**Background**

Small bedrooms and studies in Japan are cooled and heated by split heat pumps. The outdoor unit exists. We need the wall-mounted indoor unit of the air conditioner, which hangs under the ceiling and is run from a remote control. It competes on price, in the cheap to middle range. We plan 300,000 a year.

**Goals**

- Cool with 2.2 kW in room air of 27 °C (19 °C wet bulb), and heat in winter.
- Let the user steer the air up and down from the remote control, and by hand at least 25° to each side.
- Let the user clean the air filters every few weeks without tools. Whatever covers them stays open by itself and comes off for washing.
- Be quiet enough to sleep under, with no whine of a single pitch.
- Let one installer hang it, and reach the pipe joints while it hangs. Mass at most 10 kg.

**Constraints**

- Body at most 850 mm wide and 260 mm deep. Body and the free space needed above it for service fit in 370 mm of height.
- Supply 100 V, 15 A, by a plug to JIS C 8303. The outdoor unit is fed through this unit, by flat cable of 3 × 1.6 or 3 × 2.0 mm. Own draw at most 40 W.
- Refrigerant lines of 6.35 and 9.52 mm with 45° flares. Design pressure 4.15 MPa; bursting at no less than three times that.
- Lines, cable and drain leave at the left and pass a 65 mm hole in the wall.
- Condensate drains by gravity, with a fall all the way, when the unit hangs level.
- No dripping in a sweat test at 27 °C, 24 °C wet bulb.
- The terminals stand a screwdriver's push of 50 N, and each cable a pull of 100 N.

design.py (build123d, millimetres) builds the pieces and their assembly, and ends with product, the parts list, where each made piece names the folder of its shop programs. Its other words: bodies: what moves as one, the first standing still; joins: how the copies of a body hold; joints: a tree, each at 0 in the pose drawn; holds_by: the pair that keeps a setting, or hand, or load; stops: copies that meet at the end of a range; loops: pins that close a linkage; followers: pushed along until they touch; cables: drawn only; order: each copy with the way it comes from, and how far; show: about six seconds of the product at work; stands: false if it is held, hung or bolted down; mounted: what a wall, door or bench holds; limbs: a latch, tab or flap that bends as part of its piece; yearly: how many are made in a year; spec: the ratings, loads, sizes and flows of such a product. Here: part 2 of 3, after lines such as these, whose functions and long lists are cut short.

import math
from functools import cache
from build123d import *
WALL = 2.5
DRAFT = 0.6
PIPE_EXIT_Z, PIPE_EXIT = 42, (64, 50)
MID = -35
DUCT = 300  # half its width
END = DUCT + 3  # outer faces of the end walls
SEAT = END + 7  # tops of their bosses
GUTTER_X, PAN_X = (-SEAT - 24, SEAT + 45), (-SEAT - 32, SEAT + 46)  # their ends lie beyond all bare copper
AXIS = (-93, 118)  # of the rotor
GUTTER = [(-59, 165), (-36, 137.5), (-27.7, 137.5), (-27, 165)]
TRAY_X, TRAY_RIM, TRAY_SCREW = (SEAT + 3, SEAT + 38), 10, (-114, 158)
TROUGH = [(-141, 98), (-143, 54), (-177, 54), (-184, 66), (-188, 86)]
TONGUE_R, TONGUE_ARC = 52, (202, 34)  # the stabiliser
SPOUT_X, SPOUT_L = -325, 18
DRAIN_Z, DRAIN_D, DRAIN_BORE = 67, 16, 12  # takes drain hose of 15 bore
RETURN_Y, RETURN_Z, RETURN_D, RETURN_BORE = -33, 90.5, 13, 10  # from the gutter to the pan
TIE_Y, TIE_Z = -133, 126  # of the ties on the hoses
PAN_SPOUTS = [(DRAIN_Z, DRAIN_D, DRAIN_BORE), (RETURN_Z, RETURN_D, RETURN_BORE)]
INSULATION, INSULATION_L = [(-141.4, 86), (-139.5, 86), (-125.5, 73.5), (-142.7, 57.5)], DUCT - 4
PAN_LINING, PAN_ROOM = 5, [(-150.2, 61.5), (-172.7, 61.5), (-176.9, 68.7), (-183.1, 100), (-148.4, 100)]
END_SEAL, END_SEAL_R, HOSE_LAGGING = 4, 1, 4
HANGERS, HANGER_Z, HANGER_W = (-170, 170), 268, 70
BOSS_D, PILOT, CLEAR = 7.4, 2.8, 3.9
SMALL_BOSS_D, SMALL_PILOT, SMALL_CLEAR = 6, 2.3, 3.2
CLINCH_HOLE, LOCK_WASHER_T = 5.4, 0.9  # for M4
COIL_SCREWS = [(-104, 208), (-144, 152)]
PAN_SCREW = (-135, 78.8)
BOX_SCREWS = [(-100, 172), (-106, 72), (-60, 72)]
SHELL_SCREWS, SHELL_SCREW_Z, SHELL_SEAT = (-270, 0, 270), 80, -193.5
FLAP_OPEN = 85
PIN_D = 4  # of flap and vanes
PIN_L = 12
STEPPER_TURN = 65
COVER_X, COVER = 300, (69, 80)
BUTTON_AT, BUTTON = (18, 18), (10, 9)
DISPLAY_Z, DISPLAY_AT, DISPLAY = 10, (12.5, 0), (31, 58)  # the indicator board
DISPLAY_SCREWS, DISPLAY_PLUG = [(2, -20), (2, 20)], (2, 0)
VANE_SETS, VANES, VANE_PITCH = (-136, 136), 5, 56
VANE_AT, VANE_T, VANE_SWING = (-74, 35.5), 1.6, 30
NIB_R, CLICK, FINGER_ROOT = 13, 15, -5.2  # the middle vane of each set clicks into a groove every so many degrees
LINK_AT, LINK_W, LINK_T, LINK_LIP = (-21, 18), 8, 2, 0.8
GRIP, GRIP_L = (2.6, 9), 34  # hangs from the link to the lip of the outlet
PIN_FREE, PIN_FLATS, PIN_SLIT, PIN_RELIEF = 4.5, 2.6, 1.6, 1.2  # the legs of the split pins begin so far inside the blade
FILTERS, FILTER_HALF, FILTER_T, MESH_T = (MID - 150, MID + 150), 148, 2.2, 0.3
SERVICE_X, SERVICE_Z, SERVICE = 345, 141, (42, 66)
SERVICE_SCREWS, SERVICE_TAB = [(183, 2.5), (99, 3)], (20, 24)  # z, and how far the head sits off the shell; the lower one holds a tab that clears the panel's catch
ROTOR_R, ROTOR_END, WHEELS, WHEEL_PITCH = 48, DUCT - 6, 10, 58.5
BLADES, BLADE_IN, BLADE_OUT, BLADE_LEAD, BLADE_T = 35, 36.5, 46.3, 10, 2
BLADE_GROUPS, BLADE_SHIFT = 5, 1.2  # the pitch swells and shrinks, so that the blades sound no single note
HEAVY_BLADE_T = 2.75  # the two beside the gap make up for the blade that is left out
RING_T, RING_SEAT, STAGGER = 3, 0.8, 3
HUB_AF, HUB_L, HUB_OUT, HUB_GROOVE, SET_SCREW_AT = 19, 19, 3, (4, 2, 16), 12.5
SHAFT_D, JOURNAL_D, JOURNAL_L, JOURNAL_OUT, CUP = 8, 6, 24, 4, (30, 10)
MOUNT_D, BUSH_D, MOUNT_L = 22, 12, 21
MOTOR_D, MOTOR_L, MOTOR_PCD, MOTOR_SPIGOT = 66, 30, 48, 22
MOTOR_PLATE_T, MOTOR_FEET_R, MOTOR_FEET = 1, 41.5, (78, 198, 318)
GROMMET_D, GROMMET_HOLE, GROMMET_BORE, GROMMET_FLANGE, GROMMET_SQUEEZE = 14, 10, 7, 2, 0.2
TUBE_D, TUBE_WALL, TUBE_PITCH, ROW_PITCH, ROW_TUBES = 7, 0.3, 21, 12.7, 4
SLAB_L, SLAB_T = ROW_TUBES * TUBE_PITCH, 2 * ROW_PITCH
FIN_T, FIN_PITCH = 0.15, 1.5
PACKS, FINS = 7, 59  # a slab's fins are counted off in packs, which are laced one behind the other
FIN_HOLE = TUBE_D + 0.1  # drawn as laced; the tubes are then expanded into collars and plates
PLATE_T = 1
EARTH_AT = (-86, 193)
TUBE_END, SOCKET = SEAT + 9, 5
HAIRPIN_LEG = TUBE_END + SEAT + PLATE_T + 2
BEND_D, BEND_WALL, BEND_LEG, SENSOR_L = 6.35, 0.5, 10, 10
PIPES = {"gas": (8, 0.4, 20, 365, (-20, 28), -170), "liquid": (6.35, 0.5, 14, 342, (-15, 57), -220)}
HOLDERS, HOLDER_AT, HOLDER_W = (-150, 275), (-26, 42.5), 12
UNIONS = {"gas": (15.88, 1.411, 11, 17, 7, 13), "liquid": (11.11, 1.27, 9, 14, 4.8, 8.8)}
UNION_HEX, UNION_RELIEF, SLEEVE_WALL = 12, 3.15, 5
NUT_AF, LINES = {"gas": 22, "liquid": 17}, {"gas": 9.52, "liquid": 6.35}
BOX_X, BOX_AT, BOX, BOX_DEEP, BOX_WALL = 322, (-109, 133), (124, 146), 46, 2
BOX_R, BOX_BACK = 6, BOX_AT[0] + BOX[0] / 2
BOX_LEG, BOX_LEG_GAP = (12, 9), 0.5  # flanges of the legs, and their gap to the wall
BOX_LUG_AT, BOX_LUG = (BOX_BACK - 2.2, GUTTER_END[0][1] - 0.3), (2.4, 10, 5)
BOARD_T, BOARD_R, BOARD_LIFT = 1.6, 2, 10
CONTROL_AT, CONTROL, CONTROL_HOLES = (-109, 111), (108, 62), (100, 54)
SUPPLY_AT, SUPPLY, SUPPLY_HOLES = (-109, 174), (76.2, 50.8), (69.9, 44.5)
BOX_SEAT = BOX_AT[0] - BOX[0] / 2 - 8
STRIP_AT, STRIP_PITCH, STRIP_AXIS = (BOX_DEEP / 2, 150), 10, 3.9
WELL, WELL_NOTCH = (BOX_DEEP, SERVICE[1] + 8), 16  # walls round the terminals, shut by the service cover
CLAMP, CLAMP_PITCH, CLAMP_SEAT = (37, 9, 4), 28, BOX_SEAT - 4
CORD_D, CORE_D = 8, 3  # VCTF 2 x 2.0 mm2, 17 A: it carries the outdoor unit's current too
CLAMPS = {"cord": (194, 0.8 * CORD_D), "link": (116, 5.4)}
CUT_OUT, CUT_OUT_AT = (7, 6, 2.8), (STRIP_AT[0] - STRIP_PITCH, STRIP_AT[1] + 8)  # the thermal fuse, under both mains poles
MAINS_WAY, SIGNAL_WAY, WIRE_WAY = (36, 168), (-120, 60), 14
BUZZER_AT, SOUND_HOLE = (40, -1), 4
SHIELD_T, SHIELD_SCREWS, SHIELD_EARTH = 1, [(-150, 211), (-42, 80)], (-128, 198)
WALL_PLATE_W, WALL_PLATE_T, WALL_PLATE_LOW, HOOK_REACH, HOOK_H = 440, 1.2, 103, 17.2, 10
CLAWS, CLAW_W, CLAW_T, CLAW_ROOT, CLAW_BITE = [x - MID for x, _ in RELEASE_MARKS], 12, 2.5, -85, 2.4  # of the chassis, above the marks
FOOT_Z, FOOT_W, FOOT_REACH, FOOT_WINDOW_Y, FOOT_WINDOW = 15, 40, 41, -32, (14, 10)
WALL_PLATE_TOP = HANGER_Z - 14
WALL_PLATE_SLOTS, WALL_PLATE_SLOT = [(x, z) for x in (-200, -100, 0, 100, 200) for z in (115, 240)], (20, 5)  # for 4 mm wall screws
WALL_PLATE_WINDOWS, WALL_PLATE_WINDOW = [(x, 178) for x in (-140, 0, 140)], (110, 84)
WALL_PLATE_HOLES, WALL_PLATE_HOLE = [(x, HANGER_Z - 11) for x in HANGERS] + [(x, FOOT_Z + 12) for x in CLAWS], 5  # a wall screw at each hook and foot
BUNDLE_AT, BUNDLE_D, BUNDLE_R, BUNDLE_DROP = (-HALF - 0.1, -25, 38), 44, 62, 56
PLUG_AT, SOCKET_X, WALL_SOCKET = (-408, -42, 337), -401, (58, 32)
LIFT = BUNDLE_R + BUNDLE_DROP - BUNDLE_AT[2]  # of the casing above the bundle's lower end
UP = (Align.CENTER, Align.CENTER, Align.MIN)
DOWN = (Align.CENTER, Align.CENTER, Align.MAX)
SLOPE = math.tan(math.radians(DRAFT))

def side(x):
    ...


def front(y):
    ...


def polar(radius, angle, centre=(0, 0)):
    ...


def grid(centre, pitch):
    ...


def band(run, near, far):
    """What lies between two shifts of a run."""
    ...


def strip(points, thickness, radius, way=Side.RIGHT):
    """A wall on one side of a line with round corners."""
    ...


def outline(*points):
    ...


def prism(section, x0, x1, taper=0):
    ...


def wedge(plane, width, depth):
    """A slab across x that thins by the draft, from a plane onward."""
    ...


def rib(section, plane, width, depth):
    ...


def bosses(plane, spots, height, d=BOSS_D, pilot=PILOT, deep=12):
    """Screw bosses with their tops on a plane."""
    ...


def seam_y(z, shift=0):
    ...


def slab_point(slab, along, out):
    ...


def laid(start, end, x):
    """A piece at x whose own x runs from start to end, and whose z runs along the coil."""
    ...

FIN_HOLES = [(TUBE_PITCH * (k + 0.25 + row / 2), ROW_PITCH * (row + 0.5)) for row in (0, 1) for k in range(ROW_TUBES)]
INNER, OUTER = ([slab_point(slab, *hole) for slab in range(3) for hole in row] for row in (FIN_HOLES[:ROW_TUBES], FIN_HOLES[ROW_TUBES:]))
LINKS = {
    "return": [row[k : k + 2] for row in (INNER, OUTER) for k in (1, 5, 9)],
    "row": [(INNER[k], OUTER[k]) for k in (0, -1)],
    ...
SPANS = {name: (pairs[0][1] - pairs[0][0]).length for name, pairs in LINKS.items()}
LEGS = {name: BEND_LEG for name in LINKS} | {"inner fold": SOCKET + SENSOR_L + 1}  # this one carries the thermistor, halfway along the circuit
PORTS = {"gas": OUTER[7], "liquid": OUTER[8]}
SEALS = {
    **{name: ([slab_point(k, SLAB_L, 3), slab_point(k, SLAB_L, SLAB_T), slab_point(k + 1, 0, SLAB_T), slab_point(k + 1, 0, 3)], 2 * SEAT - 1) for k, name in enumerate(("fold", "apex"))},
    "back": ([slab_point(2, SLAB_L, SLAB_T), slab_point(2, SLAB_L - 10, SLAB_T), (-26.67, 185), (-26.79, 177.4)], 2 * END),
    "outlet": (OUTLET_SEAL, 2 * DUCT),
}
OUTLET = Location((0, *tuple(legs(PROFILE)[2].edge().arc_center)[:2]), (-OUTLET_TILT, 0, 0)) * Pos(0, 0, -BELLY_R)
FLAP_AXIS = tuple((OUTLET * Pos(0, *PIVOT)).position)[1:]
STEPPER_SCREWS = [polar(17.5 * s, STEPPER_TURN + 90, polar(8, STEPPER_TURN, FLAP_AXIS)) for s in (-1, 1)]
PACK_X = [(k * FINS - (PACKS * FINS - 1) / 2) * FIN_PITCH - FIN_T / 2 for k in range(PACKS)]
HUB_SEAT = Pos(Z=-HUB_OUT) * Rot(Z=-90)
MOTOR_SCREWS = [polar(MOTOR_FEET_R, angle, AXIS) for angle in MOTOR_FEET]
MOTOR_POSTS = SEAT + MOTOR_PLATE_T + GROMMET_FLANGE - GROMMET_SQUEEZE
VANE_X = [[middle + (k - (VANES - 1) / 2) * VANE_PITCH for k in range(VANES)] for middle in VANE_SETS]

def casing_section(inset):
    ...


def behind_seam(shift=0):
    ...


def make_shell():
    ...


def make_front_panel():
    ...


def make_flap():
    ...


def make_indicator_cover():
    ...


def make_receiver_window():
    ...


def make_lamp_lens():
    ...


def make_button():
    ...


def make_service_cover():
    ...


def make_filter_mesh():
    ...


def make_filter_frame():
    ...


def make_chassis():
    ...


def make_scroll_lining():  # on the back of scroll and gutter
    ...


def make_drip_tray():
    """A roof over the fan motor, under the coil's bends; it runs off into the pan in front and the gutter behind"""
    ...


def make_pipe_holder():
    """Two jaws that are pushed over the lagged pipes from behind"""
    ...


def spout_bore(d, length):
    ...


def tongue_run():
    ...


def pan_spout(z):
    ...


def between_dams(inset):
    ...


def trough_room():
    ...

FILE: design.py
def make_drain_pan():
    with BuildSketch() as ear:
        add(outline((-142, 96), (-122.5, 76), (-131, 66), (-143.5, 63)))
        with Locations(AXIS):
            Circle(TONGUE_R, mode=Mode.SUBTRACT)
    with BuildSketch() as hanger:  # carries the flap's middle, and stops it shut and open
        add(outline((-142, 96), (-122.5, 76), (-123.5, 29), (-133, 26.5), (-144, 27), (-160, 35), (-172, 33), (-176, 55), (-143.5, 55)))
        with Locations(AXIS):
            Circle(TONGUE_R + 1, mode=Mode.SUBTRACT)
        for angle in (0, FLAP_OPEN):
            add(casing_section(WALL + 0.01).rotate(Axis((*FLAP_AXIS, 0), (0, 0, 1)), angle), mode=Mode.INTERSECT)
        with Locations(FLAP_AXIS):
            Circle(PIN_D / 2 - 0.015, mode=Mode.SUBTRACT)
    with BuildSketch() as dam:
        add(strip(TROUGH, WALL, 4))
        add(outline((-142, 97), (-144.5, 55), (-176.5, 55), (-183, 66.5), (-187, 86)))
    with BuildPart() as ends:
        add([prism(dam.sketch, x - math.copysign(4, x), x) for x in PAN_X])
        add(between_dams(0), mode=Mode.SUBTRACT)
    with BuildPart() as ears:
        add(rib(ear.sketch, Plane((SEAT + WALL / 2, 0, TROUGH[0][1]), (1, 0, 0), (0, 0, -1)), WALL + 0.45, 40))
        with Locations(side(SEAT)), Locations(PAN_SCREW):
            Cylinder(CLEAR / 2, 8, mode=Mode.SUBTRACT)
        mirror(about=Plane.YZ)
    with BuildPart() as pan:
        add(prism(strip(TROUGH, WALL, 4), *PAN_X))
        add(prism(band(tongue_run(), 0, WALL), -DUCT, DUCT) & wedge(Plane((0, 0, 70)), 2 * DUCT - 0.4, 40))
        add([ends.part, ears.part])
        add(rib(hanger.sketch, Plane((0, 0, TROUGH[0][1]), (1, 0, 0), (0, 0, -1)), 3.6, 80))
        for z, d, bore in PAN_SPOUTS:
            with Locations(pan_spout(z) * Pos(Z=-2.5 - (z - TROUGH[1][1]) / 22 + 0.7)):
                Cone(d / 2 - 0.2, d / 2 + 0.2, SPOUT_L + 2, align=DOWN)
            add(pan_spout(z) * spout_bore(bore, SPOUT_L + 7), mode=Mode.SUBTRACT)
        bosses(front(SHELL_SEAT), [(x, SHELL_SCREW_Z) for x in SHELL_SCREWS], 8, deep=7.6)
    return pan.part


def make_pan_insulation():
    return prism(outline(*INSULATION), 0, INSULATION_L)


def make_pan_lining():
    """Closed-cell foam on the pan's floor, front and ends, and on its back above the flap motor. The coil's foot presses into it"""
    with BuildPart() as room:
        add(prism(outline(*PAN_ROOM), *PAN_X))
        add(prism(outline(*PAN_ROOM), PAN_X[0], END).moved(Pos(Y=2 * PAN_LINING)))
        add(between_dams(PAN_LINING), mode=Mode.INTERSECT)
    with BuildPart() as lining:
        add(prism(trough_room(), *PAN_X))
        add(between_dams(0), mode=Mode.INTERSECT)
        add(room.part, mode=Mode.SUBTRACT)
        split(bisect_by=front(TROUGH[-1][0] + WALL), keep=Keep.BOTTOM)
    return lining.part


def make_seal(name):
    section, length = SEALS[name]
    return prism(outline(*section), -length / 2, length / 2)


def split_pin(*profile):
    """A pin that points down from z = 0, slit and flattened so that its barb can give, between two pads that bear."""
    top = PIN_FREE + 1.5
    with BuildPart() as pin:
        with BuildSketch(Plane.XZ):
            add(outline((0, top), (PIN_D / 2, top), *profile, (0, profile[-1][1])))
        revolve(axis=Axis.Z)
        Box(PIN_FLATS, 10, 30, mode=Mode.INTERSECT)
        Box(10, PIN_SLIT, 2 * PIN_FREE + 1, align=DOWN, mode=Mode.SUBTRACT)
        Box(10, PIN_SLIT, PIN_FREE, align=UP, mode=Mode.SUBTRACT)
        with GridLocations(0, PIN_D + 2 * PIN_RELIEF + 1.6, 1, 2):
            Box(6, 1.6, 1.5, align=UP)
    return pin.part


def make_vane():
    swing, r = math.radians(VANE_SWING), PIN_D / 2
    y, z = LINK_AT
    step = y + (LINK_W / 2 + VANE_T / 2 * math.sin(swing)) / math.cos(swing)  # meets the link at full swing
    neck, head = LINK_T - LINK_LIP, LINK_T + 0.3
    with BuildPart() as vane:
        with BuildSketch(side(0)):
            add(outline((5, 0.8), (11, 6), (14, 26), (step, 28), (step, z), (y - 5, z), (y - 5, -12), (-NIB_R - 4.5, -7), (-NIB_R - 4.5, 3.6), (FINGER_ROOT, 3.6), (FINGER_ROOT, 1.8), (-NIB_R - 1, 1.8), (-NIB_R - 1, 0.8)))
        extrude(amount=VANE_T / 2, both=True)
        with Locations((0, -NIB_R, 0.8)):  # the nib on the springy finger
            Cone(0.15, 0.75, 1.65, align=DOWN)
        pivot, crank = Pos(Z=0.15), Pos(0, y, z) * Rot(X=180)
        with Locations(pivot, crank):  # room for the pins' legs
            Box(10, PIN_D + 2 * PIN_RELIEF, PIN_FREE, align=UP, mode=Mode.SUBTRACT)
        add(pivot * split_pin((r, -2.3), (r + 0.45, -2.3), (r + 0.45, -2.8), (r - 0.4, -4.9)))
        add(crank * split_pin((r, -neck), (r - 0.45, -neck), (r - 0.45, -head), (r, -head), (r, -head - 0.5), (r - 0.6, -head - 2.2)))
    return vane.part


def make_vane_link():
    with BuildPart() as link:
        with BuildSketch():
            SlotCenterToCenter((VANES - 1) * VANE_PITCH + 6, LINK_W)
            with Locations((VANE_PITCH / 2, -5)):
                RectangleRounded(8, 12, 2)
            with GridLocations(VANE_PITCH, 0, VANES, 1):
                Circle(PIN_D / 2 + 0.1, mode=Mode.SUBTRACT)
        extrude(amount=LINK_T)
        with BuildSketch(Plane.XY.offset(LINK_T)):  # a lip that snaps on the middle vane
            Circle(PIN_D / 2 + 0.1)
            Circle(PIN_D / 2 - 0.35, mode=Mode.SUBTRACT)
        extrude(amount=-LINK_LIP)
        with BuildSketch(), Locations((VANE_PITCH / 2, -6)):  # the grip, far below the rotor
            Rectangle(*GRIP)
        extrude(amount=-GRIP_L, taper=DRAFT)
    return link.part


def blades(numbers, thickness=BLADE_T):
    """Forward-curved blades, standing on a ring. Number 0 faces the set screw."""
    short = (thickness - BLADE_T) / 2
    with BuildPart() as blade:
        with BuildSketch(Plane.XY.offset(RING_T)):
            with BuildLine():
                SagittaArc(polar(BLADE_IN + short, 0), polar(BLADE_OUT - short, BLADE_LEAD), -1.7)
                offset(amount=thickness / 2, kind=Kind.ARC)
            make_face()
        extrude(amount=WHEEL_PITCH + RING_SEAT - RING_T, taper=0.52)
    return [Rot(Z=360 * (k - 0.4) / BLADES + BLADE_SHIFT * math.sin(math.tau * k * BLADE_GROUPS / BLADES)) * blade.part for k in numbers]


def ring_section(inner):
    """A ring whose back is grooved for the blade tips of the next wheel."""
    a, b = BLADE_IN - 0.8, BLADE_OUT + 0.7
    return outline((inner, 0), (a, 0), (a, RING_SEAT), (b, RING_SEAT), (b, 0), (ROTOR_R + 0.5, 0), (ROTOR_R + 0.5, RING_T), (inner, RING_T))


def make_rotor_wheel():
    with BuildPart() as wheel:
        with BuildSketch(Plane.XZ):
            add(ring_section(BLADE_IN - 3))
        revolve(axis=Axis.Z)
        add(blades(range(BLADES)))
    return wheel.part


def make_hub():
    z, width, d = HUB_GROOVE
    with BuildPart() as hub:
        with BuildSketch():
            RegularPolygon(HUB_AF / 2, 6, major_radius=False)
        extrude(amount=HUB_L)
        with BuildSketch(Plane.XY.offset(z)):
            Circle(HUB_AF)
            Circle(d / 2, mode=Mode.SUBTRACT)
        extrude(amount=width, mode=Mode.SUBTRACT)
        Cylinder(SHAFT_D / 2 + 0.015, 2 * HUB_L, mode=Mode.SUBTRACT)
        with Locations(front(0)), Locations((0, SET_SCREW_AT)):
            Cylinder(2, HUB_AF, align=DOWN, mode=Mode.SUBTRACT)  # M4
    return hub.part


def make_drive_wheel():  # one blade is left out for the key
    with BuildPart() as wheel:
        Cylinder(ROTOR_R + 0.5, RING_T, align=UP)
        with Locations((0, 0, -1)):
            Cone(HUB_AF / 2 + 3.4, HUB_AF / 2 + 3.6, 1, align=UP)
            Cone(HUB_AF / 2 + 3.6, HUB_AF / 2 + 3.4, 5, align=UP)
        add(blades(range(2, BLADES - 1)) + blades((-1, 1), HEAVY_BLADE_T))
        add(HUB_SEAT * hub_room(), mode=Mode.SUBTRACT)
    return wheel.part


def hub_room():
    with BuildPart() as room:
        add(make_hub())
        Cylinder(HUB_GROOVE[2] / 2 - 1, HUB_L, align=UP)
    return room.part


def make_end_disc():
    r, deep = CUP[0] / 2, CUP[1]
    foot = RING_T + JOURNAL_OUT - JOURNAL_L
    with BuildPart() as disc:
        with BuildSketch(Plane.XZ):
            add(ring_section(r + 0.3))
            floor = RING_T - deep
            add(outline((r + 0.3, RING_T), (r, floor), (JOURNAL_D / 2, floor), (JOURNAL_D / 2, foot), (0, foot), (0, foot - WALL), (5.5, foot - WALL), (5.7, floor - WALL), (r + WALL, floor - WALL), (r + WALL + 0.3, 0), (r + WALL + 0.3, RING_T)))
        revolve(axis=Axis.Z)
    return disc.part


def make_bearing_mount():
    with BuildPart() as mount:
        Cylinder(MOUNT_D / 2 + 2.5, 3, align=DOWN)
        Cylinder(MOUNT_D / 2 + 0.25, MOUNT_L, align=UP)
        chamfer(mount.edges().sort_by(Axis.Z)[-1], 1)
        with Locations((0, 0, SEAT - DUCT)):  # a bead that catches behind the end wall
            Cone(MOUNT_D / 2 + 0.8, MOUNT_D / 2 + 0.25, 3, align=UP)
        with Locations((0, 0, MOUNT_L)):
            Cylinder(BUSH_D / 2 - 0.3, 13, align=DOWN, mode=Mode.SUBTRACT)
            Cylinder(JOURNAL_D / 2 + 1, MOUNT_L, align=DOWN, mode=Mode.SUBTRACT)
    return mount.part

def make_bearing_bush():
    with BuildPart() as bush:
        Cylinder(BUSH_D / 2 + 2, 1.5, align=UP)
        Cone(BUSH_D / 2 - 0.1, BUSH_D / 2 + 0.15, 12, align=DOWN)
        with Locations((0, 0, 1.5)):
            Cone(JOURNAL_D / 2 + 0.2, JOURNAL_D / 2 + 0.07, 13.5, align=DOWN, mode=Mode.SUBTRACT)
    return bush.part


def punched(corners, holes, thickness):
    """A flat stamping from (x, y, corner radius) and (diameter, place)."""
    with BuildPart() as plate:
        with BuildSketch() as blank:
            add(outline(*[c[:2] for c in corners]))
            for *at, radius in corners:
                fillet(blank.vertices().sort_by_distance((*at, 0))[0], radius)
            for d, at in holes:
                with Locations(at):
                    Circle(d / 2, mode=Mode.SUBTRACT)
        extrude(amount=thickness, dir=(0, 0, 1))
    return plate.part


MOTOR_PLATE_FLAT = (
    [(*tuple(polar(r, angle + turn))[:2], 5) for angle in MOTOR_FEET for r, turn in ((MOTOR_FEET_R + 9, -9), (MOTOR_FEET_R + 9, 9), (35, 60))],
    [(MOTOR_SPIGOT + 0.2, (0, 0)), *[(4.5, polar(MOTOR_PCD / 2, 90 * k)) for k in range(4)], *[(GROMMET_HOLE, polar(MOTOR_FEET_R, angle)) for angle in MOTOR_FEET]],
    MOTOR_PLATE_T,
)

COIL_PLATE_FLAT = (
    [(at.X, at.Y, 1.5) for at in (slab_point(0, -2, 0), slab_point(0, -2, SLAB_T), slab_point(0, SLAB_L + 2, SLAB_T), slab_point(1, 0, SLAB_T), slab_point(1, SLAB_L + 2, SLAB_T), slab_point(2, 0, SLAB_T), slab_point(2, SLAB_L + 2, SLAB_T), slab_point(2, SLAB_L + 2, 0))]
    + [(-60, 166.5, 3), (-103, 195, 6), (-136.5, 146, 5), (-153, 141, 3)],
    [*[(FIN_HOLE, at) for at in INNER + OUTER], *[(CLEAR, at) for at in COIL_SCREWS], (CLINCH_HOLE, EARTH_AT)],
    PLATE_T,
)
SHIELD_FLAT = (
    [(-173, 58, 6), (-45, 58, 6), (-36, 74, 4), (-36, 86, 4), (-45, 92, 4), (-45, 208, 6), (-138, 208, 4), (-144, 217, 4), (-156, 217, 4), (-173, 204, 6)],
    [*[(CLEAR, at) for at in SHIELD_SCREWS], (CLINCH_HOLE, SHIELD_EARTH), *[(SOUND_HOLE, polar(7, 60 * k, Vector(CONTROL_AT) + BUZZER_AT)) for k in range(6)]],
    SHIELD_T,
)

END_SEAL_FLAT = [(-153, 104), (-153, 154), (-104.8, 222.8), (-62, 175.3), (-65, 172.6), (-104.4, 216.4), (-149, 152.7), (-149, 104)]  # from the fins to the end wall's edge


def make_end_seal():
    return punched([(*at, END_SEAL_R) for at in END_SEAL_FLAT], [], END_SEAL)


def make_motor_plate():
    return punched(*MOTOR_PLATE_FLAT)


def make_coil_plate():
    return punched(*COIL_PLATE_FLAT)


def make_shield():
    return punched(*SHIELD_FLAT)


def make_fin_pack():
    length = (FINS - 1) * FIN_PITCH + FIN_T
    with BuildPart() as pack:
        with Locations([(0, 0, k * FIN_PITCH) for k in range(FINS)]):
            Box(SLAB_L, SLAB_T, FIN_T, align=Align.MIN)
        with BuildSketch(), Locations(FIN_HOLES):
            Circle(FIN_HOLE / 2 + FIN_T)  # the collars
        extrude(amount=length)
        with BuildSketch(), Locations(FIN_HOLES):
            Circle(FIN_HOLE / 2)
        extrude(amount=length, mode=Mode.SUBTRACT)
    return pack.part


def tube(points, radius, d, wall):
    with BuildPart() as part:
        with BuildLine() as path:
            FilletPolyline(*points, radius=radius)
        with BuildSketch(Plane(points[0], z_dir=Vector(points[1]) - Vector(points[0]))):
            Circle(d / 2)
            Circle(d / 2 - wall, mode=Mode.SUBTRACT)
        sweep(path=path.wire())
    return part.part


def u_tube(span, leg, d, wall):
    """Legs from z = 0 up to a half round, or down if the leg is negative."""
    with BuildPart() as part:
        with BuildLine(Plane.XZ):
            Line((0, 0), (0, leg))
            CenterArc((span / 2, leg), span / 2, 180, -math.copysign(180, leg))
            Line((span, leg), (span, 0))
        with BuildSketch():
            Circle(d / 2)
            Circle(d / 2 - wall, mode=Mode.SUBTRACT)
        sweep()
    return part.part


def make_hairpin():
    return u_tube(TUBE_PITCH, -HAIRPIN_LEG, TUBE_D, TUBE_WALL)


def make_bend(name):
    return u_tube(SPANS[name], LEGS[name], BEND_D, BEND_WALL)


def pipe_points(name):
    """From the top of the coil back over the gutter, down behind it, and along the unit."""
    _, _, _, drop, (back, low), end = PIPES[name]
    y, z = tuple(PORTS[name])[:2]
    return [(TUBE_END - SOCKET, y, z), (drop, y, z), (drop, back, z), (drop, back, low), (end - SOCKET, back, low)]


def make_pipe(name):
    d, wall, radius = PIPES[name][:3]
    return tube(pipe_points(name), radius, d, wall)


def union_length(name):
    _, _, thread, _, bore, cone = UNIONS[name]
    return UNION_HEX + UNION_RELIEF + thread + (cone - bore - 0.6) / 2


def union_socket(name):
    return round(PIPES[name][0] + 0.06, 1)


def union_profile(name):
    """(radius, z) from the tip of the flare cone back to the hexagon."""
    d, pitch, thread, _, bore, cone = UNIONS[name]
    top, relief = UNION_HEX + UNION_RELIEF + thread, round(d - 1.35 * pitch, 1) / 2
    return [(bore / 2 + 0.3, union_length(name)), (cone / 2, top), (d / 2, top - (d - cone) / 2), (d / 2, top - thread), (relief, top - thread), (relief, UNION_HEX)]


def make_union(name):
    af, bore = UNIONS[name][3:5]
    with BuildPart() as union:
        with BuildSketch():
            RegularPolygon(af / 2, 6, major_radius=False)
        extrude(amount=UNION_HEX)
        with BuildSketch(Plane.XZ):
            add(outline((0, union_length(name)), *union_profile(name), (0, UNION_HEX)))
        revolve(axis=Axis.Z)
        Cylinder(bore / 2, 80, mode=Mode.SUBTRACT)
        Cylinder(union_socket(name) / 2, SOCKET, align=UP, mode=Mode.SUBTRACT)
    return union.part


def box_legs():
    """The box's top and bottom run on as two angles, which bear on the wall when a driver pushes at the terminals or a cable pulls"""
    root = BOX_BACK - BOX_R
    with BuildPart() as angles:
        for deep, wide in ((BOX_LEG[0], BOX_WALL), (BOX_WALL, BOX_LEG[1])):
            with BuildSketch(side(BOX_DEEP)), Locations(*[(root, BOX_AT[1] + s * (BOX[1] - wide) / 2) for s in (-1, 1)]):
                Rectangle(-root - BOX_LEG_GAP, wide, align=(Align.MIN, Align.CENTER))
            extrude(amount=-deep, taper=1)
    return angles.part


def make_electrical_box():
    reach = BOX_X - MID - SEAT
    with BuildPart() as box:
        with BuildSketch(side(BOX_DEEP)), Locations(BOX_AT):
            RectangleRounded(*BOX, BOX_R)
        extrude(amount=-BOX_DEEP, taper=1)
        with BuildSketch(side(BOX_DEEP)), Locations(*SHIELD_SCREWS):
            Circle(BOSS_D / 2)
        with BuildSketch(side(BOX_DEEP)):
            with Locations((SHIELD_SCREWS[0][0], SHIELD_SCREWS[0][1] - 4.5)):
                Rectangle(3, 4)
            with Locations((SHIELD_SCREWS[1][0] - 4.5, SHIELD_SCREWS[1][1])):
                Rectangle(4, 3)
        extrude(amount=-9, taper=1)
        with Locations(side(BOX_DEEP)), Locations(*SHIELD_SCREWS):
            Cylinder(PILOT / 2, 20, mode=Mode.SUBTRACT)
        add(box_legs())
        with BuildSketch(side(0)), Locations(BOX_LUG_AT):  # a lug that rests on the gutter's end when the cord pulls
            Rectangle(*BOX_LUG[:2], align=(Align.CENTER, Align.MIN))
        extrude(amount=-BOX_LUG[2], taper=1)
        with Locations(side(-reach)), Locations(*BOX_SCREWS):  # wells that reach the chassis
            Cone(5.6, 5.6 + reach * SLOPE, reach + 1, align=UP)
        bosses(front(BOX_SEAT), [(STRIP_AT[0] + s * STRIP_PITCH, STRIP_AT[1]) for s in (-1, 1)], 9.5, SMALL_BOSS_D + 1, SMALL_PILOT, 9.2)
        add(terminal_well())
        for z, gap in CLAMPS.values():  # two bosses, and a tooth between them
            bosses(front(CLAMP_SEAT), grid((STRIP_AT[0], z), (CLAMP_PITCH, 0))[::2], 13.5, deep=11)
            with BuildSketch(front(CLAMP_SEAT + gap)), Locations((STRIP_AT[0], z)):
                Rectangle(CLAMP_PITCH - BOSS_D + 2, 1.6)
            extrude(amount=gap - 13.5, taper=-1)
        with BuildPart():  # a nest for the thermal fuse
            with Locations(front(BOX_SEAT)), Locations(CUT_OUT_AT):
                Box(CUT_OUT[0] + 3.2, CUT_OUT[1] + 3.2, 9.5, align=DOWN)
                Box(CUT_OUT[0] + 0.2, CUT_OUT[1] + 0.2, CUT_OUT[2], align=DOWN, mode=Mode.SUBTRACT)
                Box(CUT_OUT[0] - 1.6, CUT_OUT[1] - 1.6, 8.5, align=DOWN, mode=Mode.SUBTRACT)
                Box(CUT_OUT[0] - 1.6, CUT_OUT[1], CUT_OUT[2], align=(Align.CENTER, Align.MIN, Align.MAX), mode=Mode.SUBTRACT)
        with BuildSketch(side(BOX_DEEP)), Locations(BOX_AT):
            RectangleRounded(BOX[0] - 2 * BOX_WALL, BOX[1] - 2 * BOX_WALL, 4)
        extrude(amount=BOX_WALL - BOX_DEEP, taper=1, mode=Mode.SUBTRACT)
        with Locations(side(BOX_WALL - reach)), Locations(*BOX_SCREWS):
            Cone(3.8, 3.8 + reach * SLOPE, reach + 1, align=UP, mode=Mode.SUBTRACT)
            Cylinder(CLEAR / 2, 6, mode=Mode.SUBTRACT)
        bosses(side(BOARD_LIFT), grid(CONTROL_AT, CONTROL_HOLES) + grid(SUPPLY_AT, SUPPLY_HOLES), BOARD_LIFT - 1, SMALL_BOSS_D, SMALL_PILOT, 8.6)
        add([signal_notch(), mains_window()], mode=Mode.SUBTRACT)
    return box.part


def terminal_well():
    """Reaches up to the shell's front frame, with a notch below for the cable to the outdoor unit and one above for the cord."""
    with BuildPart() as well:
        with BuildSketch(front(BOX_SEAT + 9.5)), Locations((STRIP_AT[0], SERVICE_Z)):
            RectangleRounded(*WELL, 4)
            RectangleRounded(WELL[0] - 2 * BOX_WALL, WELL[1] - 2 * BOX_WALL, 2, mode=Mode.SUBTRACT)
        extrude(amount=40, taper=0.52)
        with BuildSketch(front(BOX_SEAT + 3)), Locations((STRIP_AT[0], SERVICE_Z)):
            Rectangle(WELL_NOTCH, 2 * WELL[1])
        extrude(amount=40, taper=-1, mode=Mode.SUBTRACT)
        add(behind_seam(WALL + 0.5), mode=Mode.INTERSECT)
    return well.part


def signal_notch():
    with BuildPart() as notch:
        with BuildSketch(side(BOX_DEEP)), Locations(SIGNAL_WAY):
            Rectangle(WIRE_WAY, WIRE_WAY)
        extrude(amount=-12, taper=2)
    return notch.part


def mains_window():
    with BuildPart() as window, Locations(front(BOX_SEAT + 9)), Locations(MAINS_WAY):
        Box(WIRE_WAY - 2, WIRE_WAY - 4, 6)
    return window.part


def make_cable_clamp():
    with BuildPart() as bar:
        with BuildSketch():
            SlotOverall(*CLAMP[:2])
            with GridLocations(CLAMP_PITCH, 0, 2, 1):
                Circle(CLEAR / 2, mode=Mode.SUBTRACT)
        extrude(amount=CLAMP[2], taper=1)
    return bar.part


def board(size, holes):
    return punched([(i * size[0] / 2, j * size[1] / 2, BOARD_R) for i, j in ((-1, -1), (1, -1), (1, 1), (-1, 1))], [(SMALL_CLEAR, at) for at in holes], BOARD_T)


def make_control_board():
    return board(CONTROL, grid((0, 0), CONTROL_HOLES))


def on_display(at):
    """A place on the cover, as seen on the indicator board, which faces it."""
    return (at[0] - DISPLAY_AT[0], DISPLAY_AT[1] - at[1])


def make_indicator_board():
    return board(DISPLAY, [on_display(at) for at in DISPLAY_SCREWS])


def make_wall_plate():
    t = WALL_PLATE_T
    hook = [(-t, WALL_PLATE_TOP - 1), (-t, HANGER_Z - t), (-HOOK_REACH, HANGER_Z - t), (-HOOK_REACH, HANGER_Z + HOOK_H - t)]
    foot = [(0, WALL_PLATE_LOW + 1), (0, FOOT_Z), (-FOOT_REACH, FOOT_Z)]
    with BuildPart() as plate:
        with BuildSketch(Plane.XZ):
            with Locations((0, (WALL_PLATE_TOP + WALL_PLATE_LOW) / 2)):
                Rectangle(WALL_PLATE_W, WALL_PLATE_TOP - WALL_PLATE_LOW)
            with Locations(*WALL_PLATE_SLOTS):
                SlotOverall(*WALL_PLATE_SLOT, mode=Mode.SUBTRACT)
            with Locations(*WALL_PLATE_WINDOWS):
                RectangleRounded(*WALL_PLATE_WINDOW, 8, mode=Mode.SUBTRACT)
        extrude(amount=t)
        for points, places, width in ((hook, HANGERS, HANGER_W), (foot, CLAWS, FOOT_W)):
            add([prism(sheet_section(points, t), x - width / 2, x + width / 2) for x in places])
        with BuildSketch(Plane.XY.offset(FOOT_Z)), Locations(*[(x, FOOT_WINDOW_Y) for x in CLAWS]):
            RectangleRounded(*FOOT_WINDOW, 1)
        extrude(amount=t, mode=Mode.SUBTRACT)
        with Locations(Plane.XZ), Locations(*WALL_PLATE_HOLES):
            Hole(WALL_PLATE_HOLE / 2)
    return plate.part


def sheet_section(points, t):
    """Sheet to the right of a line, bent with an inside radius of its thickness."""
    middle = Wire.make_polygon(points, close=False).offset_2d(t / 2, Kind.INTERSECTION, Side.RIGHT, closed=False)
    with BuildSketch() as sketch:
        with BuildLine():
            add(middle.fillet_2d(1.5 * t, middle.vertices().filter_by(lambda v: min((Vector(v) - middle @ k).length for k in (0, 1)) > t)))
        trace(line_width=t)
    return sketch.sketch


# Bought parts


def make_screw(d, length, head, high):
    with BuildPart() as screw:
        Cylinder(d / 2, length, align=DOWN)
        chamfer(screw.edges().sort_by(Axis.Z)[0], 0.7 * d if d < 4 else 0.45, 0.35 * d if d < 4 else None)
        Cylinder(head / 2, high, align=UP)
        fillet(screw.edges().sort_by(Axis.Z)[-1], high / 2)
        with Locations((0, 0, high), Location((0, 0, high), (0, 0, 90))):
            Box(0.55 * head, 0.7, high, mode=Mode.SUBTRACT)
    return screw.part


def make_set_screw():
    with BuildPart() as screw:
        Cylinder(2, 6, align=DOWN)
        chamfer(screw.edges().sort_by(Axis.Z)[0], 0.45)
        with BuildSketch():
            RegularPolygon(1, 6, major_radius=False)
        extrude(amount=-2.3, mode=Mode.SUBTRACT)
    return screw.part


def make_dowel(d, length):
    with BuildPart() as pin:
        Cylinder(d / 2, length, align=UP)
        chamfer(pin.edges().filter_by(GeomType.CIRCLE), d / 10)
    return pin.part


def make_grooved_pin(start, length):
    with BuildPart() as pin:
        add(make_dowel(PIN_D, PIN_L))
        with Locations((0, 0, start)), PolarLocations(PIN_D / 2, 3):
            Box(0.4, 0.4, length, rotation=(0, 0, 45), align=UP, mode=Mode.SUBTRACT)
    return pin.part


def make_fan_motor():
    with BuildPart() as motor:
        Cylinder(MOTOR_D / 2, MOTOR_L, align=DOWN)
        fillet(motor.edges().sort_by(Axis.Z)[0], 4.5)
        Cylinder(MOTOR_SPIGOT / 2, 2, align=UP)
        with PolarLocations(MOTOR_PCD / 2, 4):
            Cylinder(2, 6, align=DOWN, mode=Mode.SUBTRACT)
        Cylinder(SHAFT_D / 2 + 0.05, 44, mode=Mode.SUBTRACT)
    return motor.part


def make_fan_shaft():
    with BuildPart() as shaft:
        with Locations((0, 0, -22)):
            Cylinder(SHAFT_D / 2, 52, align=UP)
        with Locations((7, 0, 30)):
            Box(8, 8, 16, align=DOWN, mode=Mode.SUBTRACT)
    return shaft.part


def make_stepper():
    with BuildPart() as motor:
        with Locations((0, -8)):
            Cylinder(14, 19, align=DOWN)
        fillet(motor.edges().group_by(Axis.Z)[0], 0.8)
        with BuildSketch(), Locations((0, -8)):
            SlotOverall(42, 7)
            with GridLocations(35, 0, 2, 1):
                Circle(2.1, mode=Mode.SUBTRACT)
        extrude(amount=-0.8)
        Cylinder(4.5, 1.5, align=UP)
        Cylinder(2.55, 12, mode=Mode.SUBTRACT)
    return motor.part


def make_stepper_cover():
    with BuildPart() as cover:
        with Locations((0, -16.5, -1.5)):
            Box(14.6, 17, 16.5, align=DOWN)
        fillet(cover.edges().filter_by(Axis.Z), 1)
        with Locations((0, -8)):
            Cylinder(14, 19, align=DOWN, mode=Mode.SUBTRACT)
    return cover.part


def make_stepper_shaft():
    with BuildPart() as shaft:
        with Locations((0, 0, -5.5)):
            Cylinder(2.5, 15.5, align=UP)
        with Locations((0, 4, 10), (0, -4, 10)):
            Box(5, 5, 6, align=DOWN, mode=Mode.SUBTRACT)
    return shaft.part


def make_switch():
    with BuildPart() as switch:
        Box(6, 6, 3.5, align=UP)
        with GridLocations(0, 4.5, 1, 2):
            Box(9, 0.7, 0.3, align=UP)
        with Locations((0, 0, 2.45)):
            Cylinder(1.85, 2, align=UP, mode=Mode.SUBTRACT)
    return switch.part


def make_plunger():
    with BuildPart() as plunger:
        with Locations((0, 0, 2.7)):
            Cylinder(1.75, 4.3, align=UP)
    return plunger.part


def make_power_supply():
    with BuildPart() as supply:
        add(board(SUPPLY, grid((0, 0), SUPPLY_HOLES)))
        with Locations((0, 0, BOARD_T)):
            with Locations((7, 2)):
                Box(21, 28, 23.4, align=UP)
            with Locations((-21, -10)):
                Box(10, 12, 16, align=UP)
            with Locations((-12, 10), (24, 9), (24, -9)):
                Cylinder(5, 19, align=UP)
            with Locations((-34.5, 0), (34.5, 0)):
                Box(6, 12, 9, align=UP)
    return supply.part


def make_terminal_strip():
    with BuildPart() as housing:
        Box(37, 5.6, 2.5, align=UP)
        with GridLocations(STRIP_PITCH, 0, 4, 1):
            Box(9, 19, 7.4, align=UP)
            with GridLocations(0, 9.6, 1, 2):
                Cylinder(3.45, 15.5, align=UP)
                with Locations((0, 0, STRIP_AXIS)):
                    Cylinder(2, 15, align=UP, mode=Mode.SUBTRACT)
                with Locations((0, 0, 6.6)):
                    Cylinder(2.65, 15, align=UP, mode=Mode.SUBTRACT)
            with Locations(Location((0, 0, STRIP_AXIS), (90, 0, 0))):
                Cylinder(2.73, 20, mode=Mode.SUBTRACT)
        with GridLocations(STRIP_PITCH, 0, 3, 1):
            Cylinder(1.6, 40, mode=Mode.SUBTRACT)
    return housing.part


def make_terminal_tubes():
    with BuildPart() as tubes:
        with GridLocations(STRIP_PITCH, 0, 4, 1), Locations((0, 0, STRIP_AXIS)):
            Cylinder(2.7, 15, rotation=(90, 0, 0))
            Cylinder(1.75, 15, rotation=(90, 0, 0), mode=Mode.SUBTRACT)
            with GridLocations(0, 9.6, 1, 2):
                Cylinder(1.53, 5, align=UP, mode=Mode.SUBTRACT)
    return tubes.part


def make_terminal_screws():
    with BuildPart() as heads:
        with GridLocations(STRIP_PITCH, 9.6, 4, 2), Locations((0, 0, 14)):
            Cylinder(1.5, 8.35, align=DOWN)
            Cylinder(2.4, 2.1, align=DOWN)
            Box(5.8, 0.8, 1.8, mode=Mode.SUBTRACT)
    return heads.part


def make_thermal_fuse():
    with BuildPart() as fuse:
        Box(*CUT_OUT, align=DOWN)
        fillet(fuse.edges().filter_by(Axis.Z), 0.6)
    return fuse.part


def make_grommet():
    with BuildPart() as grommet:
        with Locations((0, 0, -GROMMET_FLANGE / 2), (0, 0, MOTOR_PLATE_T + GROMMET_FLANGE / 2)):
            Cylinder(GROMMET_D / 2, GROMMET_FLANGE)
        fillet(grommet.edges().filter_by(GeomType.CIRCLE), 0.4 * GROMMET_FLANGE)
        Cylinder(GROMMET_HOLE / 2, MOTOR_PLATE_T, align=UP)
        Hole(GROMMET_BORE / 2)
    return grommet.part


def make_earth_tag():
    with BuildPart() as tag:
        Cylinder(4.25, 0.8, align=UP)
        Box(7.6, 3.4, 0.8, align=(Align.MIN, Align.CENTER, Align.MIN))
        Cylinder(2.15, 3, mode=Mode.SUBTRACT)
        with BuildSketch(side(7)), Locations((0, 2)):
            Circle(2)
            Circle(1.2, mode=Mode.SUBTRACT)
        extrude(amount=4.8)
    return tag.part


def make_lock_washer():
    with BuildPart() as washer:
        Cylinder(3.8, LOCK_WASHER_T, align=UP)
        Cylinder(2.3, 3, mode=Mode.SUBTRACT)
        with Locations(Location((3.8, 0, LOCK_WASHER_T / 2), (30, 0, 0))):
            Box(3.8, 0.28, 4, mode=Mode.SUBTRACT)
    return washer.part


def make_washer():
    with BuildPart() as washer:
        Cylinder(6, 1, align=UP)
        Cylinder(2.15, 3, mode=Mode.SUBTRACT)
    return washer.part


def make_clinch_nut():
    with BuildPart() as nut:
        Cylinder(3.95, 2, align=UP)
        Cylinder(CLINCH_HOLE / 2, 0.9, align=DOWN)
        Cylinder(2, 6, mode=Mode.SUBTRACT)
    return nut.part


def make_coil_sensor():
    """A thermistor in a spring clip that grips a pipe along z."""
    r = BEND_D / 2
    with BuildPart() as sensor:
        with BuildSketch():
            Circle(r + 0.5)
            with Locations((r + 3, 0)):
                Circle(3)
            Circle(r - 0.02, mode=Mode.SUBTRACT)
            with Locations((-r, 0)):
                Rectangle(2 * r, 2 * r - 0.8, mode=Mode.SUBTRACT)
        extrude(amount=SENSOR_L)
    return sensor.part

def make_flare_nut(name):
    d, _, thread, _, _, cone = UNIONS[name]
    length = union_length(name) - UNION_HEX - UNION_RELIEF
    with BuildPart() as nut:
        with BuildSketch():
            RegularPolygon(NUT_AF[name] / 2, 6, major_radius=False, rotation=30)
        extrude(amount=length + 7)
        Cylinder(d / 2, length + 0.5, align=UP, mode=Mode.SUBTRACT)
        Cylinder(LINES[name] / 2 + 0.1, 60, mode=Mode.SUBTRACT)
    return nut.part


def make_pipe_sleeve(name):
    """From the brazed joint, above the drip tray, to just short of the union, which the installer lags with his lines."""
    d, _, radius = PIPES[name][:3]
    start, *corners, end = (Vector(point) for point in pipe_points(name))
    return tube([start + Vector(SOCKET + 3, 0, 0), *corners, end + Vector(SOCKET + 10, 0, 0)], radius, d + 2 * SLEEVE_WALL, SLEEVE_WALL + 0.1)

DRAIN_DROP = (BUNDLE_D - DRAIN_D - 4) / 2 - 2  # of the hose below the bundle's middle
DRAIN_RUN = [(SPOUT_X, TROUGH[1][0] + 25, DRAIN_Z), (SPOUT_X, BUNDLE_AT[1], BUNDLE_AT[2] - DRAIN_DROP)]
GUTTER_RUN = [(SPOUT_X, RETURN_Y, RETURN_Z + 7), (SPOUT_X, TROUGH[1][0] + 31, RETURN_Z)]


def make_drain_hose():
    """From the pan's spout, along the inner side of the pipe bundle's bend, to its lower end."""
    _, y, z = DRAIN_RUN[1]
    foot = BUNDLE_AT[0] - MID - BUNDLE_R + DRAIN_DROP
    return tube([(SPOUT_X, TROUGH[1][0] + 3, DRAIN_Z), *DRAIN_RUN, (foot, y, z), (foot, y, -LIFT)], [18, 18, BUNDLE_R - DRAIN_DROP], DRAIN_D + 4, 2.5)


def make_drain_sleeve():
    top, corner = (Vector(point) for point in DRAIN_RUN)
    return tube([top + (corner - top).normalized() * 7, corner, corner - Vector(21, 0, 0)], 18, DRAIN_D + 4 + 2 * HOSE_LAGGING, HOSE_LAGGING + 0.1)


def make_gutter_hose():
    return tube([(SPOUT_X, RETURN_Y, GUTTER[1][1] - 5), *GUTTER_RUN, (SPOUT_X, TROUGH[1][0] + 4, RETURN_Z)], 18, RETURN_D + 3, 2)


def make_gutter_sleeve():
    return tube([(SPOUT_X, RETURN_Y, TIE_Z - 3), *GUTTER_RUN, (SPOUT_X, TIE_Y + 15, RETURN_Z)], 18, RETURN_D + 3 + 2 * HOSE_LAGGING, HOSE_LAGGING + 0.1)


def make_hose_tie(hose_d):
    """A cable tie round a hose that runs along y."""
    r = hose_d / 2 - 0.3
    with BuildPart() as tie:
        with BuildSketch(Plane.XZ):
            Circle(r + 1)
            Rectangle(r + 1, r + 1, align=Align.MAX)
            Circle(r, mode=Mode.SUBTRACT)
            Rectangle(r, r, align=Align.MAX, mode=Mode.SUBTRACT)
        extrude(amount=1.25, both=True)
        with Locations((-r - 0.5, 0, -r)):
            Box(5, 4.7, 3.6, align=DOWN)
    return tie.part


def make_pipe_wrap():
    """The tape round the lines, from the side of the unit down to the hole in the wall."""
    r = BUNDLE_D / 2
    with BuildPart() as wrap:
        with BuildLine(Plane.XZ) as path:
            turn = JernArc((0, 0), (-1, 0), BUNDLE_R, 90)
            Line(turn @ 1, turn @ 1 - Vector(0, 0, BUNDLE_DROP))
        with BuildSketch(Plane.YZ):
            Circle(r)
        sweep()
        with Locations(side(0).location * Pos(0, PIPE_EXIT_Z - BUNDLE_AT[2])):
            Cone(r - 4, r + 3, 14, align=DOWN)
        with Locations(*[path.wire().location_at(k / 20) for k in range(3, 20)]):
            Cone(r - 0.3, r + 0.8, 5)  # the laps of the tape
        with BuildSketch(Plane.YZ):
            Circle(r - 2)
        sweep(path=path.wire(), mode=Mode.SUBTRACT)
    return wrap.part


def make_plug():
    with BuildPart() as plug:
        with BuildSketch():
            RectangleRounded(30, 28, 7)
        extrude(amount=24, taper=3)
        fillet(plug.edges().group_by(Axis.Z)[-1], 4)
        with Locations(side(-13).location * Pos(0, 15)):
            Cone(CORD_D / 2 + 0.05, 5, 24, align=DOWN)
            with Locations(*[(0, 0, -4 * k - 3) for k in range(5)]):
                Cylinder(5.8, 2, align=DOWN)
        with GridLocations(0, 12.7, 1, 2):  # JIS C 8303 blades
            Box(6.35, 1.5, 17, align=DOWN)
    return plug.part


def make_wall_socket():
    with BuildPart() as socket:
        with Locations((SOCKET_X - PLUG_AT[0], 0)):
            Box(*WALL_SOCKET, -PLUG_AT[1], align=DOWN)
        fillet(socket.edges().group_by(Axis.Z)[-1] + socket.edges().filter_by(Axis.Z), 3)
        with GridLocations(0, 12.7, 1, 2):
            Box(6.35, 1.47, 18, align=DOWN, mode=Mode.SUBTRACT)
    return socket.part


def across(x, at=(0, 0), way=1):
    """A place at x whose z points to the right, or to the left."""
    return UNIT * Plane((x, *tuple(at)[:2]), (0, way, 0), (way, 0, 0)).location


def facing(x, y, z):
    """A place whose z points into the room."""
    return UNIT * Pos(x, y, z) * Plane.XZ.location


def spot(place):
    return [round(v, 3) for v in (place.position if isinstance(place, Location) else Vector(place) + UNIT.position)]


def copies(name, count, first=1):
    return [f"{name}-{k}" for k in range(first, first + count)]


UNIT = Pos(0, 0, LIFT)
IN_DUCT = UNIT * Pos(MID, 0, 0)
LEFT, RIGHT = MID - SEAT, MID + SEAT
ROTOR = across(MID + ROTOR_END, AXIS, -1)
ROTOR_TIP = ROTOR * Pos(Z=WHEELS * WHEEL_PITCH)
MOTOR = across(RIGHT + MOTOR_PLATE_T, AXIS, -1)
STEPPER = across(RIGHT, FLAP_AXIS) * Rot(Z=STEPPER_TURN + 90) * Rot(Y=180)
PANEL = UNIT * Pos(COVER_X, 0, 0) * OUTLET
SWITCH = PANEL * Pos(*BUTTON_AT, DISPLAY_Z) * Rot(X=180)
STRIP = facing(BOX_X + STRIP_AT[0], BOX_SEAT, STRIP_AT[1])
FUSE = facing(BOX_X + CUT_OUT_AT[0], BOX_SEAT, CUT_OUT_AT[1])
BARS = [facing(BOX_X + STRIP_AT[0], CLAMP_SEAT, z) for z, _ in CLAMPS.values()]
EARTHS = [across(RIGHT + PLATE_T, EARTH_AT) * Rot(Z=-38), across(BOX_X + BOX_DEEP + SHIELD_T, SHIELD_EARTH) * Rot(Z=180)]
SENSOR = across(MID + TUBE_END + 1, LINKS["inner fold"][0][1]) * Rot(Z=180)
LOCKED = [*[place * Pos(Z=0.8) for place in EARTHS], *[across(RIGHT, polar(MOTOR_PCD / 2, 90 * k, AXIS), -1) for k in range(4)]]
POLES = [(k - 1.5) * STRIP_PITCH for k in range(4)]
VANE_PLACES = [IN_DUCT * Pos(x, *VANE_AT) for xs in VANE_X for x in xs]
UNION_PLACES = {name: across(MID + pipe[5], pipe[4], -1) for name, pipe in PIPES.items()}
BEND_PLACES = {name: [IN_DUCT * laid(*pair, TUBE_END - SOCKET) for pair in pairs] for name, pairs in LINKS.items()}
SCREWS = {
    "motor": [across(MID + MOTOR_POSTS + 1, at) for at in MOTOR_SCREWS],
    "tray": [across(RIGHT + BOX_WALL, TRAY_SCREW)],
    "holder": [facing(MID + x, HOLDER_AT[0] + WALL, HOLDER_AT[1]) * Rot(X=180) for x in HOLDERS],
    "pan": [across(MID + s * (SEAT + WALL), PAN_SCREW, s) for s in (-1, 1)],
    "coil": [across(MID + s * (SEAT + PLATE_T), at, s) for s in (-1, 1) for at in COIL_SCREWS],
    "stepper": [across(RIGHT + 0.8, at) for at in STEPPER_SCREWS],
    "box": [across(RIGHT + BOX_WALL, at) for at in BOX_SCREWS],
    "shield": [across(BOX_X + BOX_DEEP + SHIELD_T, at) for at in SHIELD_SCREWS],
    "shell": [facing(MID + x, SHELL_SEAT - WALL, SHELL_SCREW_Z) for x in SHELL_SCREWS],
    "service": [facing(SERVICE_X, seam_y(z) - seat, z) for z, seat in SERVICE_SCREWS],
}

if __name__ == "__main__":
    fin_pack, hairpin, coil_plate, wheel, vane, link = make_fin_pack(), make_hairpin(), make_coil_plate(), make_rotor_wheel(), make_vane(), make_vane_link()
    frame, mesh, insulation = make_filter_frame(), make_filter_mesh(), make_pan_insulation()
    holder, end_seal, bar, grommet = make_pipe_holder(), make_end_seal(), make_cable_clamp(), make_grommet()
    screw = make_screw(3.5, 9.5, 6.6, 2.9)
    short_screw, board_screw, long_screw = (make_screw(2.9, length, 5.5, 2.4) for length in (8, 9.5, 16))
    bend = {name: make_bend(name) for name in LINKS}
    assembly = Compound(children=[
        IN_DUCT * make_chassis(),  # Chassis-1
        UNIT * make_shell(),  # Shell-1
        UNIT * make_front_panel(),  # Front panel-1
        IN_DUCT * OUTLET * make_flap(),  # Flap-1
        IN_DUCT * make_drain_pan(),  # Drain pan-1
        IN_DUCT * make_wall_plate(),  # Wall plate-1
        *[IN_DUCT * Pos(X=x) * insulation for x in (-INSULATION_L - 2.5, 2.5)],  # Pan insulation
        IN_DUCT * make_pan_lining(),  # Pan lining-1
        IN_DUCT * make_scroll_lining(),  # Scroll lining-1
        IN_DUCT * make_seal("fold"),  # Fold seal-1
        IN_DUCT * make_seal("apex"),  # Apex seal-1
        IN_DUCT * make_seal("back"),  # Back seal-1
        IN_DUCT * make_seal("outlet"),  # Outlet seal-1
        *[across(MID + s * (DUCT + END) / 2 - END_SEAL / 2) * end_seal for s in (-1, 1)],  # End seal
        IN_DUCT * make_drip_tray(),  # Drip tray-1
        *[IN_DUCT * Pos(X=x) * holder for x in HOLDERS],  # Pipe holder
        across(MID - END - 1, FLAP_AXIS) * make_grooved_pin(0, PIN_L / 2),  # Flap end pin-1
        across(MID - PIN_L / 2, FLAP_AXIS) * make_grooved_pin(PIN_L / 3, PIN_L / 3),  # Flap middle pin-1
        *[place * vane for place in VANE_PLACES],  # Vane
        *[IN_DUCT * Pos(x, *VANE_AT) * Pos(0, *LINK_AT) * Pos(Z=0.15) * link for x in VANE_SETS],  # Vane link
        *[UNIT * Pos(X=x) * frame for x in FILTERS],  # Filter frame
        *[UNIT * Pos(X=x) * mesh for x in FILTERS],  # Filter mesh
        UNIT * Pos(X=SERVICE_X) * make_service_cover(),  # Service cover-1
        PANEL * make_indicator_cover(),  # Indicator cover-1
        PANEL * make_receiver_window(),  # Receiver window-1
        PANEL * make_lamp_lens(),  # Lamp lens-1
        PANEL * Pos(BUTTON_AT) * make_button(),  # Button-1
        PANEL * Pos(*DISPLAY_AT, DISPLAY_Z + BOARD_T) * Rot(X=180) * make_indicator_board(),  # Indicator board-1
        SWITCH * make_switch(),  # Switch body-1
        SWITCH * make_plunger(),  # Switch plunger-1
        ROTOR * make_drive_wheel(),  # Drive wheel-1
        *[ROTOR * Pos(Z=k * WHEEL_PITCH) * Rot(Z=k * STAGGER) * wheel for k in range(1, WHEELS)],  # Rotor wheel
        ROTOR_TIP * make_end_disc(),  # End disc-1
        ROTOR_TIP * Pos(Z=RING_T + JOURNAL_OUT - JOURNAL_L) * make_dowel(JOURNAL_D, JOURNAL_L),  # Journal-1
        ROTOR * HUB_SEAT * make_hub(),  # Hub-1
        ROTOR * Pos(9, 0, SET_SCREW_AT - HUB_OUT) * Rot(Y=90) * make_set_screw(),  # Set screw-1
        across(LEFT, AXIS) * make_bearing_mount(),  # Bearing mount-1
        across(LEFT + MOUNT_L, AXIS) * make_bearing_bush(),  # Bearing bush-1
        across(RIGHT, AXIS) * make_motor_plate(),  # Motor plate-1
        *[across(RIGHT, at) * grommet for at in MOTOR_SCREWS],  # Motor grommet
        *[across(MID + MOTOR_POSTS, at) * make_washer() for at in MOTOR_SCREWS],  # Washer
        MOTOR * make_fan_motor(),  # Fan motor-1
        MOTOR * make_fan_shaft(),  # Fan shaft-1
        STEPPER * make_stepper(),  # Flap motor-1
        STEPPER * make_stepper_cover(),  # Flap motor cover-1
        STEPPER * make_stepper_shaft(),  # Flap motor shaft-1
        *[IN_DUCT * laid(slab_point(k, 0, 0), slab_point(k, 1, 0), x) * fin_pack for k in range(3) for x in PACK_X],  # Fin pack
        *[across(x) * coil_plate for x in (LEFT - PLATE_T, RIGHT)],  # Coil plate
        *[IN_DUCT * laid(*row[k : k + 2], TUBE_END) * hairpin for row in (INNER, OUTER) for k in range(0, 12, 2)],  # Hairpin
        *[place * bend["return"] for place in BEND_PLACES["return"]],  # Return bend
        *[place * bend["row"] for place in BEND_PLACES["row"]],  # Row bend
        BEND_PLACES["inner fold"][0] * bend["inner fold"],  # Inner fold bend-1
        BEND_PLACES["outer fold"][0] * bend["outer fold"],  # Outer fold bend-1
        BEND_PLACES["inner apex"][0] * bend["inner apex"],  # Inner apex bend-1
        IN_DUCT * make_pipe("gas"),  # Gas pipe-1
        IN_DUCT * make_pipe("liquid"),  # Liquid pipe-1
        UNION_PLACES["gas"] * make_union("gas"),  # Gas union-1
        UNION_PLACES["liquid"] * make_union("liquid"),  # Liquid union-1
        UNION_PLACES["gas"] * Pos(Z=UNION_HEX + UNION_RELIEF) * make_flare_nut("gas"),  # Gas flare nut-1
        UNION_PLACES["liquid"] * Pos(Z=UNION_HEX + UNION_RELIEF) * make_flare_nut("liquid"),  # Liquid flare nut-1
        IN_DUCT * make_pipe_sleeve("gas"),  # Gas sleeve-1
        IN_DUCT * make_pipe_sleeve("liquid"),  # Liquid sleeve-1
        SENSOR * make_coil_sensor(),  # Coil thermistor-1
        *[place * make_earth_tag() for place in EARTHS],  # Earth tag
        *[place * Pos(Z=-t) * Rot(X=180) * make_clinch_nut() for place, t in zip(EARTHS, (PLATE_T, SHIELD_T))],  # Clinch nut
        *[place * make_lock_washer() for place in LOCKED],  # Lock washer
        *[place * Pos(Z=LOCK_WASHER_T) * make_screw(4, 6, 8, 3.1) for place in LOCKED],  # Machine screw
        IN_DUCT * make_drain_hose(),  # Drain hose-1
        IN_DUCT * make_gutter_hose(),  # Gutter hose-1
        IN_DUCT * make_drain_sleeve(),  # Drain sleeve-1
        IN_DUCT * make_gutter_sleeve(),  # Gutter sleeve-1
        IN_DUCT * Pos(SPOUT_X, TIE_Y, DRAIN_Z) * make_hose_tie(DRAIN_D + 4),  # Drain tie-1
        *[IN_DUCT * place * make_hose_tie(RETURN_D + 3) for place in (Pos(SPOUT_X, TIE_Y, RETURN_Z), Location((SPOUT_X, RETURN_Y, TIE_Z), (-90, 0, 0)))],  # Gutter tie
